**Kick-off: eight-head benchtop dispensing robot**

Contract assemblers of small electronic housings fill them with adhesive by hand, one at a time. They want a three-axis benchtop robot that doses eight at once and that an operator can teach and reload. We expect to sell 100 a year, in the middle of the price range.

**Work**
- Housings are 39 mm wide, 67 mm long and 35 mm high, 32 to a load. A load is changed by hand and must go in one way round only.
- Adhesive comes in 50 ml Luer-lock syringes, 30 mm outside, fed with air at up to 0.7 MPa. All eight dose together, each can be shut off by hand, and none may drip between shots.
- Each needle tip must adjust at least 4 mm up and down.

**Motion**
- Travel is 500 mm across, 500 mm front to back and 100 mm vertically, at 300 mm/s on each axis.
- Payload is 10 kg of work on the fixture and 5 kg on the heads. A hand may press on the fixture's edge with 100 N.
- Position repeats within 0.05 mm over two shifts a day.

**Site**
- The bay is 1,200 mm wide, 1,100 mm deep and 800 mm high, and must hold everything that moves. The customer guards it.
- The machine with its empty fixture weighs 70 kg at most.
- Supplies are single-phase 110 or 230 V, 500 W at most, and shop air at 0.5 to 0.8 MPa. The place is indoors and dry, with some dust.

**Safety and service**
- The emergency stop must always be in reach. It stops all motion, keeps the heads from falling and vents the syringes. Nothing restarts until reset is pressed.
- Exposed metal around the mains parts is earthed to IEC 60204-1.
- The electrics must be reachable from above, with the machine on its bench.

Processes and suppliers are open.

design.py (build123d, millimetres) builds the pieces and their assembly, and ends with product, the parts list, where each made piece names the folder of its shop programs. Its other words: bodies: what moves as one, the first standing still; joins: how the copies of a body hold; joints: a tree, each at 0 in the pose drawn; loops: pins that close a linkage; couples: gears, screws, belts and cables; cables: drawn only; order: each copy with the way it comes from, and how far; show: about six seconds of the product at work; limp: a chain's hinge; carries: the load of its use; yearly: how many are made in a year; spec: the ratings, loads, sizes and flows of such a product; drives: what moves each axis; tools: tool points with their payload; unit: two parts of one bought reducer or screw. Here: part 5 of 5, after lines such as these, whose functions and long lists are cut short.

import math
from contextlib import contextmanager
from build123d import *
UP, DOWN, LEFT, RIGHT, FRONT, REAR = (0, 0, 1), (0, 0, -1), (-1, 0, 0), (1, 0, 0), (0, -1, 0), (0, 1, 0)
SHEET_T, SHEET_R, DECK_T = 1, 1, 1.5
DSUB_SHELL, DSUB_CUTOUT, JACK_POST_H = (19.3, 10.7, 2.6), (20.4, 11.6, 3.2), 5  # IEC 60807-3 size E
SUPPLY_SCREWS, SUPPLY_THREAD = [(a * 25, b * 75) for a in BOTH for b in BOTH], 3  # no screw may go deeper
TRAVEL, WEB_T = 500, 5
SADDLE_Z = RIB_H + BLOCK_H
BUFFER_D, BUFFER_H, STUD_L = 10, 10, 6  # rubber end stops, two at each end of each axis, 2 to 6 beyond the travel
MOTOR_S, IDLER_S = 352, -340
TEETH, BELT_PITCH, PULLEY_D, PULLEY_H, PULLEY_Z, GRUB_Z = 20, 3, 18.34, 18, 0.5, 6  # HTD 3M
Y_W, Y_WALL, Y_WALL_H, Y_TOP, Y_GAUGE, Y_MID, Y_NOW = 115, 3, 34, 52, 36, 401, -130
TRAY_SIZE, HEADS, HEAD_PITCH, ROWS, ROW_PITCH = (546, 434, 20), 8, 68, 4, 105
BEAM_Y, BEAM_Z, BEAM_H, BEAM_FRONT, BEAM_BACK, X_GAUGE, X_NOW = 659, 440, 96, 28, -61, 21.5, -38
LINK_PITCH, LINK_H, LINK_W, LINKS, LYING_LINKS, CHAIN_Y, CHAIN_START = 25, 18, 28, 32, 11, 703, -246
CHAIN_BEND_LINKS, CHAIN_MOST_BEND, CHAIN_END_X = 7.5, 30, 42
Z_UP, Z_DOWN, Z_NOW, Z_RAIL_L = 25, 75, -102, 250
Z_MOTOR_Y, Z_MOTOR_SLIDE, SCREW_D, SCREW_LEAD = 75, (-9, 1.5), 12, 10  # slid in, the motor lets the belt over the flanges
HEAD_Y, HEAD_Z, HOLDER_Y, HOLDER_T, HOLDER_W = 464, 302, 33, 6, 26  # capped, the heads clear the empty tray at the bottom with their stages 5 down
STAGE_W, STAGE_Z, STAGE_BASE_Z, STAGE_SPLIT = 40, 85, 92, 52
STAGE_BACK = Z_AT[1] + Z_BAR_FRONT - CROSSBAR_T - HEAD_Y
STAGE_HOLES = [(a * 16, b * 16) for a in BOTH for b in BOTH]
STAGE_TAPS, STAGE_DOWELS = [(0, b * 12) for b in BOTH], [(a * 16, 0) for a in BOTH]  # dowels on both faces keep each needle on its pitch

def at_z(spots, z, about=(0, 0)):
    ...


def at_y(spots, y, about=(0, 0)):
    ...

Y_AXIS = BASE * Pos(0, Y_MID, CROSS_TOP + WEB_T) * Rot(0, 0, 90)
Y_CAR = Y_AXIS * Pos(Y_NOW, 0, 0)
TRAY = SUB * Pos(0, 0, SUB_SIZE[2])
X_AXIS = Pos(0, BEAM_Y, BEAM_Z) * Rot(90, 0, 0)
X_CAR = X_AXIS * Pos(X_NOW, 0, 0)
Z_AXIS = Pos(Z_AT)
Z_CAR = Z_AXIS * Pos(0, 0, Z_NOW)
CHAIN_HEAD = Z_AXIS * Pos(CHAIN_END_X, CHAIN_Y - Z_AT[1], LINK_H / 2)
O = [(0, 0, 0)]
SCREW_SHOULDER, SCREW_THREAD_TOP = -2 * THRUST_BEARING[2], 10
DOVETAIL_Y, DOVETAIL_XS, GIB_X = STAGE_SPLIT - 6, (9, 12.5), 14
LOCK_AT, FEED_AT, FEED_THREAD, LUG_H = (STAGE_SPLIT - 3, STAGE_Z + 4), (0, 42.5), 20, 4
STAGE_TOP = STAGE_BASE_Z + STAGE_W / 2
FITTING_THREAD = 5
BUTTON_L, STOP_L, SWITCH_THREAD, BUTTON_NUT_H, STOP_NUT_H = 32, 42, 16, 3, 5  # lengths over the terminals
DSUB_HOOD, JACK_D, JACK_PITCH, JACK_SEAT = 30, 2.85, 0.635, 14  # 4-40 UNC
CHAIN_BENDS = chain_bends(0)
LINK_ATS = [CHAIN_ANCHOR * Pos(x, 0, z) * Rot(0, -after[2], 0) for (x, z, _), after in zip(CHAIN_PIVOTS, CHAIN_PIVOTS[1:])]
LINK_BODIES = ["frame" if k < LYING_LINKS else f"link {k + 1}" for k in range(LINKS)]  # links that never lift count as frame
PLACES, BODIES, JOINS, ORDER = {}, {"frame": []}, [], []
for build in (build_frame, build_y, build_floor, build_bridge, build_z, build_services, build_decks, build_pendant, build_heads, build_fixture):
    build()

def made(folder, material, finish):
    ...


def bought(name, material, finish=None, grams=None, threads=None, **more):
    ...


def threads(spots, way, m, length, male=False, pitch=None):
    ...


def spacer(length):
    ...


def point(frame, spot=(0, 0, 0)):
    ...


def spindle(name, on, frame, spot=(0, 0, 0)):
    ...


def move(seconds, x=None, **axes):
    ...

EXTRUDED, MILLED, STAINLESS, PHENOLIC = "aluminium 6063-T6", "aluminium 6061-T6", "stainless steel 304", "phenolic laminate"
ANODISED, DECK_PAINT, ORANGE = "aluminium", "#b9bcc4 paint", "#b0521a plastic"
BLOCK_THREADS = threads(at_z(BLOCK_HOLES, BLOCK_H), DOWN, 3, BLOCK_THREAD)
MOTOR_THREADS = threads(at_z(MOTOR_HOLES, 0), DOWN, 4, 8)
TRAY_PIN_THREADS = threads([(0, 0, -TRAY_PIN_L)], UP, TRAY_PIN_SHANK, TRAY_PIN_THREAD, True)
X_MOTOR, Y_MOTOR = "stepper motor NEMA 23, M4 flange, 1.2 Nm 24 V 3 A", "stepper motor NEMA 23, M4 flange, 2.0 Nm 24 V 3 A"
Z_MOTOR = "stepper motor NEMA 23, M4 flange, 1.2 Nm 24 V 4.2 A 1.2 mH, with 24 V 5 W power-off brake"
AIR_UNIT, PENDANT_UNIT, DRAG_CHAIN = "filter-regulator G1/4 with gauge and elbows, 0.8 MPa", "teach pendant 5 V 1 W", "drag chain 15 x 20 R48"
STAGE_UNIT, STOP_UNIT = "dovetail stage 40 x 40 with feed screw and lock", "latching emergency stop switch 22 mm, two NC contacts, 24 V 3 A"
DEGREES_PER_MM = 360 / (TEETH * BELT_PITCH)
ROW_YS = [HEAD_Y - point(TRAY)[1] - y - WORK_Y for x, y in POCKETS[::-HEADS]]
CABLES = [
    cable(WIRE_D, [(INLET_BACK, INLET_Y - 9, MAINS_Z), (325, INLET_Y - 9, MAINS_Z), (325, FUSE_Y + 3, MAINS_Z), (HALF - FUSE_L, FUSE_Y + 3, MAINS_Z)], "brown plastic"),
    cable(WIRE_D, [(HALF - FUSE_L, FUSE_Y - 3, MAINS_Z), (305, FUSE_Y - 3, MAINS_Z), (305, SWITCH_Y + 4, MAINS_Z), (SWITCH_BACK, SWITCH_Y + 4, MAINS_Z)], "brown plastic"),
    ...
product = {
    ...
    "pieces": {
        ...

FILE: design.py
        "Right deck": made("right_deck", "aluminium 5052-H32", DECK_PAINT),
        "Floor": made("floor", "galvanised steel DX51D", "zinc steel"),
        "Home flag": made("home_flag", "galvanised steel DX51D", "zinc steel"),
        "Regulator bracket": made("regulator_bracket", "galvanised steel DX51D", "zinc steel"),
        "Sub plate": made("sub_plate", PHENOLIC, ORANGE),
        "Tray": made("tray", PHENOLIC, ORANGE),
        "Pocket stop": made("pocket_stop", PHENOLIC, ORANGE),
        "Locator": made("locator", "acetal (POM)", "black plastic"),
        "Z end cap": made("z_end_cap", "acetal (POM)", "black plastic"),
        "Interface board": made("interface_board", "FR4", "green plastic"),
        "Guide rail": bought("linear guide MGN15C, rail 630", "steel", grams=630),
        "Guide block": bought("linear guide MGN15C, rail 630", "steel", grams=59, threads=BLOCK_THREADS),
        "Z guide rail": bought("linear guide MGN15C, rail 250", "steel", grams=250),
        "Z guide block": bought("linear guide MGN15C, rail 250", "steel", grams=59, threads=BLOCK_THREADS),
        "Buffer": bought("rubber buffer 10 x 10 with M4 stud", "rubber", "black rubber", threads=threads(O, DOWN, 4, STUD_L, True)),
        "X motor": bought(X_MOTOR, "steel", "black paint", 500, MOTOR_THREADS),
        "X rotor": bought(X_MOTOR, "steel", grams=220),
        "Y motor": bought(Y_MOTOR, "steel", "black paint", 720, MOTOR_THREADS),
        "Y rotor": bought(Y_MOTOR, "steel", grams=350),
        "Z motor": bought(Z_MOTOR, "steel", "grey paint", 880, MOTOR_THREADS),
        "Z rotor": bought(Z_MOTOR, "steel", grams=220),
        "Drive pulley": bought("timing pulley HTD 3M, 20 teeth, bore 8", "aluminium", threads=threads([(PULLEY_D / 2, 0, GRUB_Z)], LEFT, 4, 5)),
        "Idler pulley": bought("timing idler HTD 3M, 20 teeth, bored for two 685", "aluminium"),
        "Long belt": bought("timing belt HTD 3M, 15 wide, steel cords, cut to 481 teeth", "rubber", "black rubber"),
        "Z belt": bought("timing belt HTD 210-3M-15", "rubber", "black rubber"),
        "Idler bearing inner ring": {"bought": "BEARING 685"},
        "Idler bearing outer ring": {"bought": "BEARING 685"},
        "Shaft bearing inner ring": {"bought": "BEARING 688"},
        "Shaft bearing outer ring": {"bought": "BEARING 688"},
        "Foot bearing inner ring": {"bought": "BEARING 608"},
        "Foot bearing outer ring": {"bought": "BEARING 608"},
        "Thrust bearing inner ring": bought("angular contact bearing 7000, 10 x 26 x 8", "steel"),
        "Thrust bearing outer ring": bought("angular contact bearing 7000, 10 x 26 x 8", "steel"),
        "Ball screw": bought("ball screw 1210 with flange nut", "steel", grams=240, threads=threads(O, UP, 10, SCREW_THREAD_TOP, True, 1)),
        "Ball nut": bought("ball screw 1210 with flange nut", "steel", grams=150),
        "Locknut": bought("bearing locknut M10x1", "steel", threads=threads(O, UP, 10, 8, pitch=1)),
        "Home sensor": bought("slotted photo sensor 24 V 15 mA", "PC", "black plastic"),
        "Chain link": bought(DRAG_CHAIN, "PA6", "#1c1e26 plastic"),
        "Chain anchor": bought(DRAG_CHAIN, "PA6", "#1c1e26 plastic"),
        "Chain head": bought(DRAG_CHAIN, "PA6", "#1c1e26 plastic"),
        "Stage base": bought(STAGE_UNIT, "aluminium", "black paint", threads=threads(at_y(STAGE_TAPS, STAGE_BACK, (0, STAGE_BASE_Z)), FRONT, 4, 9)),
        "Stage slider": bought(STAGE_UNIT, "aluminium", "black paint",
                               threads=threads(at_y(STAGE_HOLES, HOLDER_Y + HOLDER_T, (0, STAGE_Z)), REAR, 3, 7) + threads([(STAGE_W / 2, *LOCK_AT)], LEFT, 4, STAGE_W / 2 - GIB_X)
                               + threads([(*FEED_AT, STAGE_Z + STAGE_W / 2)], DOWN, 3, FEED_THREAD)),
        "Stage gib": bought(STAGE_UNIT, "brass"),
        "Stage feed": bought(STAGE_UNIT, "stainless steel", threads=threads([(*FEED_AT, STAGE_TOP - 2)], DOWN, 3, 19, True)),
        "Stage lock": bought(STAGE_UNIT, "stainless steel", threads=threads([(GIB_X, *LOCK_AT)], RIGHT, 4, 10, True)),
        "Barrel": bought("dispensing barrel 50 ml, Luer lock", "PP", "clear"),
        "Tip cap": bought("Luer tip cap", "PP", "black plastic"),
        "Plug seal": bought("ORING 24x2", "silicone", "#8a1c1c rubber"),
        "Cap fitting": bought("push-in fitting M5 with gasket, for 4 mm tube", "brass", "chrome", threads=threads(O, DOWN, 5, FITTING_THREAD, True)),
        "Fitting collar": bought("push-in fitting M5 with gasket, for 4 mm tube", "acetal (POM)", "black plastic"),
        "Tube coupling": bought("in-line shut-off coupling for 4 mm tube, vents its outlet when shut", "acetal (POM)", "#d8d5cc plastic"),
        "Solenoid valve": bought("3/2 solenoid valve 24 V 2.5 W, 0.8 MPa, twin push-in outlet", "PA6", "black plastic", 70),
        "Vacuum ejector": bought("plug-in vacuum ejector for suck-back, with needle valve and silencer, 0.8 MPa", "PA6", "black plastic"),
        "Blanking plug": bought("blanking plug for a 6 mm push-in port", "acetal (POM)", "black plastic"),
        "Small blanking plug": bought("blanking plug for a 4 mm push-in port", "acetal (POM)", "black plastic"),
        "Regulator": bought(AIR_UNIT, "aluminium", "black paint", 150, threads(O, UP, 30, 10, True, 1.5)),
        "Regulator nut": bought("panel nut M30x1.5", "acetal (POM)", "#b0182c plastic", threads=threads(O, UP, 30, 7.5, pitch=1.5)),
        "Filter bowl": bought(AIR_UNIT, "PC", "clear"),
        "Filter element": bought(AIR_UNIT, "sintered bronze", "bronze", 15),
        "Drain": bought(AIR_UNIT, "acetal (POM)", "black plastic"),
        "Gauge": bought(AIR_UNIT, "steel", "black paint", 55),
        "Gauge dial": bought(AIR_UNIT, "aluminium", "white paint"),
        "Air bulkhead": bought("self-sealing bulkhead fitting M12 for 4 mm tube", "brass", "chrome", threads=threads(O, DOWN, 12, 12, True, 1)),
        "Pedal socket": bought("keyed panel socket GX12, 2-pin, 24 V", "brass", "chrome", threads=threads(O, DOWN, 12, 12, True, 1)),
        "Station socket": bought("keyed panel socket GX12, 7-pin, 24 V", "brass", "chrome", threads=threads(O, DOWN, 12, 12, True, 1)),
        "Panel nut M12": bought("panel nut M12x1", "brass", "chrome", threads=threads(O, UP, 12, 3, pitch=1)),
        "Tie mount": bought("screw-down cable tie mount with tie", "PA6", "white plastic"),
        "Beam grommet": bought("grommet for a 15 hole", "rubber", "black rubber"),
        "Upright grommet": bought("grommet for a 19 hole", "rubber", "black rubber"),
        "Wire grommet": bought("grommet for a 10 hole", "rubber", "black rubber"),
        "Switch grommet": bought("grommet for a 15 hole in a 2.5 wall", "rubber", "black rubber"),
        "Riser bush": bought("snap-in cable bush for a 26 hole, 30 long", "PA6", "black plastic"),
        "Toothed washer": bought("toothed lock washer DIN 6798 M4", "steel"),
        "Piston": bought("wiper piston for a 50 ml barrel", "HDPE", "white plastic"),
        "Push button": bought("metal push button 19 mm, 24 V", "stainless steel", "chrome", 22, threads(O, DOWN, 19, SWITCH_THREAD, True, 1)),
        "Stop button": bought(STOP_UNIT, "PA6", "#e08a10 plastic", threads=threads(O, DOWN, 22, SWITCH_THREAD, True, 1)),
        "Stop mushroom": bought(STOP_UNIT, "PA6", "#b8202e plastic"),
        "Stop nut": bought("ring nut M22x1", "PA6", "black plastic", threads=threads(O, UP, 22, STOP_NUT_H, pitch=1)),
        "Button nut": bought("panel nut M19x1", "brass", "chrome", threads=threads(O, UP, 19, BUTTON_NUT_H, pitch=1)),
        "Mains inlet": bought("mains inlet IEC C14 with filter, 250 V 10 A", "PA6 V0", "black plastic", 50),
        "Fuse holder": bought("snap-in double-D panel fuse holder 5 x 20 with fuse T 6.3 A 250 V", "PA6 V0", "black plastic"),
        "Mains switch": bought("round double-D rocker switch 250 V 10 A", "PA6 V0", "black plastic"),
        "Pendant socket": bought("D-sub 9 socket", "steel", grams=8),
        "Pendant plug": bought("D-sub 9 plug of the pendant lead", "PVC", "#d9741a plastic"),
        "Jack post": bought("D-sub jack post, M3 stud and 4-40 socket", "brass", "chrome",
                            threads=threads(O, DOWN, 3, 6, True) + threads([(0, 0, JACK_POST_H)], DOWN, JACK_D, 4.5, pitch=JACK_PITCH)),
        "Jack screw": bought("D-sub thumb screw 4-40", "steel", "#d9741a plastic", threads=threads([(0, 0, -6)], DOWN, JACK_D, 5.5, True, JACK_PITCH)),
        "Power supply": bought("enclosed power supply 110/230 V to 24 V 14.6 A 350 W", "aluminium", grams=760, threads=threads(at_z(SUPPLY_SCREWS, 0), UP, 4, SUPPLY_THREAD)),
        "Stepper driver": bought("stepper driver 24 V 4.2 A peak", "aluminium", "black paint", 280),
        "Motion card": bought("three-axis dispensing motion controller 24 V 5 W", "ABS V0", "dark grey plastic", 300),
        "Fan": bought("fan 80 x 25, 24 V 2 W", "PBT-GF30", "black plastic", 80),
        "Pendant front": bought(PENDANT_UNIT, "ABS", "#1e2129 plastic", 170),
        "Pendant back": bought(PENDANT_UNIT, "ABS", "#b85a22 plastic", 170),
        "Pendant screen": bought(PENDANT_UNIT, "glass", "#4a4b50 plastic"),
        "White keys": bought(PENDANT_UNIT, "PET", "#b8bcc8 plastic"),
        "Dark keys": bought(PENDANT_UNIT, "PET", "#3a3a42 plastic"),
        "Blue keys": bought(PENDANT_UNIT, "PET", "#2b68b0 plastic"),
        "Red keys": bought(PENDANT_UNIT, "PET", "#9a3030 plastic"),
        "Workpiece": bought("housing to be glued", "ABS", "#15171c plastic", prop=True),
        "Workpiece end": bought("housing to be glued", "aluminium", "chrome", prop=True),
        "Loose plug": bought("plug of such a housing", "ABS", "black plastic", prop=True),
        "Foot": bought("rubber foot 30 x 20 with collar and M6 stud", "rubber", "black rubber", threads=threads([(0, 0, SHEET_T)], UP, 6, 9, True)),
        "Spacer M4x25": spacer(25),
        "Spacer M4x35": spacer(35),
        "Spacer M4x50": spacer(50),
        "Spacer M4x55": spacer(55),
        "Spacer M4x60": spacer(60),
        "Screw sleeve": bought("spacer sleeve 7 x 4.2 x 25", "stainless steel"),
        "Support sleeve 20": bought("spacer sleeve 7 x 4.2 x 20", "stainless steel"),
        "Support sleeve 6": bought("spacer sleeve 7 x 4.2 x 6", "stainless steel"),
        "Shaft spacer": bought("bearing spacer ring 10 x 8.1 x 3", "stainless steel"),
        "Slot nut M4": bought("slot nut M4 for 20-series profiles", "steel", threads=threads([(0, 0, 1)], DOWN, 4, 5)),

        "Slot nut M5": bought("slot nut M5 for 20-series profiles", "steel", threads=threads([(0, 0, 1)], DOWN, 5, 5)),
        "Clinch nut M4": {"bought": "CLINCH M4"},
        "Standoff M3x8": {"bought": "STANDOFF M3x8"},
        "Earth stud": {"bought": "STUD M4x12"},
        "Earth lug": bought("ring terminal M4 of the earth wires", "copper"),
        "Nut M4": {"bought": "ISO4032 M4"},
        "Nut M5": {"bought": "ISO4032 M5"},
        "Nyloc nut M3": {"bought": "ISO10511 M3"},
        "Washer M4": {"bought": "ISO7089 M4"},
        "Dowel 5x16": {"bought": "ISO2338 5x16"},
        "Dowel 5x30": {"bought": "ISO2338 5x30"},
        "Dowel 3x10": {"bought": "ISO2338 3x10"},
        "Round pin": bought("locating pin 6 g6, round, with 2.5 land, taper nose, 4 g6 shank and M4 end", "stainless steel", threads=TRAY_PIN_THREADS),
        "Diamond pin": bought("locating pin 6 g6, diamond, with 2.5 land, taper nose, 4 g6 shank and M4 end", "stainless steel", threads=TRAY_PIN_THREADS),
        "Button screw M3x6": {"bought": "ISO7380 M3x6", "finish": "stainless steel"},
        "Button screw M3x8": {"bought": "ISO7380 M3x8", "finish": "stainless steel"},
        "Button screw M3x30": {"bought": "ISO7380 M3x30", "finish": "stainless steel"},
        "Button screw M4x5": {"bought": "ISO7380 M4x5", "finish": "stainless steel"},
        "Button screw M4x6": {"bought": "ISO7380 M4x6", "finish": "stainless steel"},
        "Button screw M4x8": {"bought": "ISO7380 M4x8", "finish": "stainless steel"},
        "Button screw M4x10": {"bought": "ISO7380 M4x10", "finish": "stainless steel"},
        "Button screw M4x12": {"bought": "ISO7380 M4x12", "finish": "stainless steel"},
        "Button screw M4x16": {"bought": "ISO7380 M4x16", "finish": "stainless steel"},
        "Button screw M4x20": {"bought": "ISO7380 M4x20", "finish": "stainless steel"},
        "Button screw M4x40": {"bought": "ISO7380 M4x40", "finish": "stainless steel"},
        "Flat screw M3x12": {"bought": "ISO10642 M3x12", "finish": "stainless steel"},
        "Set screw M3x6": {"bought": "ISO4026 M3x6", "finish": "stainless steel"},
        "Set screw M4x4": {"bought": "ISO4026 M4x4", "finish": "stainless steel"},
        "Set screw M4x25": {"bought": "ISO4026 M4x25", "finish": "stainless steel"},
        "Socket screw M3x6": {"bought": "ISO4762 M3x6", "finish": "stainless steel"},
        "Socket screw M3x8": {"bought": "ISO4762 M3x8", "finish": "stainless steel"},
        "Socket screw M3x10": {"bought": "ISO4762 M3x10", "finish": "stainless steel"},
        "Socket screw M3x12": {"bought": "ISO4762 M3x12", "finish": "stainless steel"},
        "Socket screw M3x14": {"bought": "ISO4762 M3x14", "finish": "stainless steel"},
        "Socket screw M3x16": {"bought": "ISO4762 M3x16", "finish": "stainless steel"},
        "Socket screw M4x8": {"bought": "ISO4762 M4x8", "finish": "stainless steel"},
        "Socket screw M4x10": {"bought": "ISO4762 M4x10", "finish": "stainless steel"},
        "Socket screw M4x12": {"bought": "ISO4762 M4x12", "finish": "stainless steel"},
        "Socket screw M4x16": {"bought": "ISO4762 M4x16", "finish": "stainless steel"},
        "Socket screw M4x20": {"bought": "ISO4762 M4x20", "finish": "stainless steel"},
        "Socket screw M4x25": {"bought": "ISO4762 M4x25", "finish": "stainless steel"},
        "Socket screw M4x30": {"bought": "ISO4762 M4x30", "finish": "stainless steel"},
        "Socket screw M5x8": {"bought": "ISO4762 M5x8", "finish": "stainless steel"},
        "Socket screw M5x12": {"bought": "ISO4762 M5x12", "finish": "stainless steel"},
        "Socket screw M6x10": {"bought": "ISO4762 M6x10", "finish": "stainless steel"},
    },
    "bodies": BODIES,
    "joins": JOINS,
    # The ranges are the machine's own, and clear of all its parts. Over a loaded tray the tips meet the work at z = -53.5, which the taught program keeps above.
    "joints": [
        {"name": "y", "type": "slide", "on": "frame", "moves": "table", "at": point(Y_CAR, (0, 0, SADDLE_Z)), "axis": REAR, "range": [-TRAVEL / 2 - Y_NOW, TRAVEL / 2 - Y_NOW]},
        {"name": "x", "type": "slide", "on": "frame", "moves": "carriage", "at": point(X_CAR, (0, 0, SADDLE_Z)), "axis": RIGHT, "range": [-TRAVEL / 2 - X_NOW, TRAVEL / 2 - X_NOW]},
        {"name": "z", "type": "slide", "on": "carriage", "moves": "head", "at": point(Z_CAR), "axis": UP, "range": [-Z_DOWN, Z_UP]},
        spindle("y rotor", "frame", Y_AXIS, (MOTOR_S, 0, 0)), spindle("y idler", "frame", Y_AXIS, (IDLER_S, 0, PULLEY_H / 2)),
        spindle("x rotor", "frame", X_AXIS, (MOTOR_S, 0, 0)), spindle("x idler", "frame", X_AXIS, (IDLER_S, 0, PULLEY_H / 2)),
        spindle("z rotor", "carriage", Z_AXIS, (0, Z_MOTOR_Y, 0)), spindle("z screw", "carriage", Z_AXIS),
        *[{"name": LINK_BODIES[k], "type": "hinge", "on": LINK_BODIES[k - 1], "moves": LINK_BODIES[k], "at": point(LINK_ATS[k]), "axis": FRONT,
           "range": [-CHAIN_BENDS[k], CHAIN_MOST_BEND - CHAIN_BENDS[k]], "limp": True} for k in range(LYING_LINKS, LINKS)],
    ],
    "loops": [{"between": [LINK_BODIES[-1], "carriage"], "at": point(CHAIN_HEAD), "axis": REAR}],
    # On X and Y the belt post is no wheel: it grips one run of the belt, which moves 60 a turn
    "couples": [
        {"follows": "y rotor", "drive": "y", "ratio": -DEGREES_PER_MM, "between": ["Drive pulley-1", "Belt post-1"], "belt": "Long belt-1"},
        {"follows": "y idler", "drive": "y rotor", "between": ["Idler pulley-1", "Drive pulley-1"], "belt": "Long belt-1"},
        {"follows": "x rotor", "drive": "x", "ratio": -DEGREES_PER_MM, "between": ["Drive pulley-2", "Belt post-2"], "belt": "Long belt-2"},
        {"follows": "x idler", "drive": "x rotor", "between": ["Idler pulley-2", "Drive pulley-2"], "belt": "Long belt-2"},
        {"follows": "z screw", "drive": "z", "ratio": -360 / SCREW_LEAD, "between": ["Ball screw-1", "Ball nut-1"], "unit": True},
        {"follows": "z rotor", "drive": "z screw", "between": ["Drive pulley-3", "Drive pulley-4"], "belt": "Z belt-1"},
    ],
    # Peak: holding torque over the pulley's radius, or through the screw at 90%; rated: what is left of it at 300 mm/s
    # The card ramps X and Y at 3 m/s2 (80 N on the loaded table) and Z at 1.5 (135 N with 5 kg on the heads)
    "drives": [
        {"joint": "y", "by": ["Y motor-1", "Y rotor-1"], "rated": 135, "peak": 209, "speed": 300},
        {"joint": "x", "by": ["X motor-1", "X rotor-1"], "rated": 84, "peak": 125, "speed": 300},
        {"joint": "z", "by": ["Z motor-1", "Z rotor-1"], "rated": 180, "peak": 670, "speed": 300, "brake": True},
    ],
    "tools": [{"on": "Crossbar-1", "at": [X_NOW, HEAD_Y, HEAD_Z - 20], "payload_kg": 5}, {"on": "Tray-1", "at": point(TRAY, (0, 0, TRAY_SIZE[2])), "payload_kg": 10}],
    "carries": [{"on": ["Tray-1"], "newtons": 100}],
    "cables": CABLES,
    "order": ORDER,
    "show": [
        *[move(0.15, x=-X_NOW * k / 2) for k in (1, 2)],
        *[stroke for y in ROW_YS for stroke in (move(0.35, y=y - 20), move(0.35, z=-42), move(0.25, y=y + 20), move(0.35, z=-15))],
        move(0.4, z=Z_UP),
        *[move(0.15, x=x) for x in (15, -10, -35, -60)],
        move(0.8, y=200),
    ],
    "spec": {"grams": 55000, "volts": 230, "watts": 500, "loads": [{"in": "Barrel-1", "bar": 7}]},
}
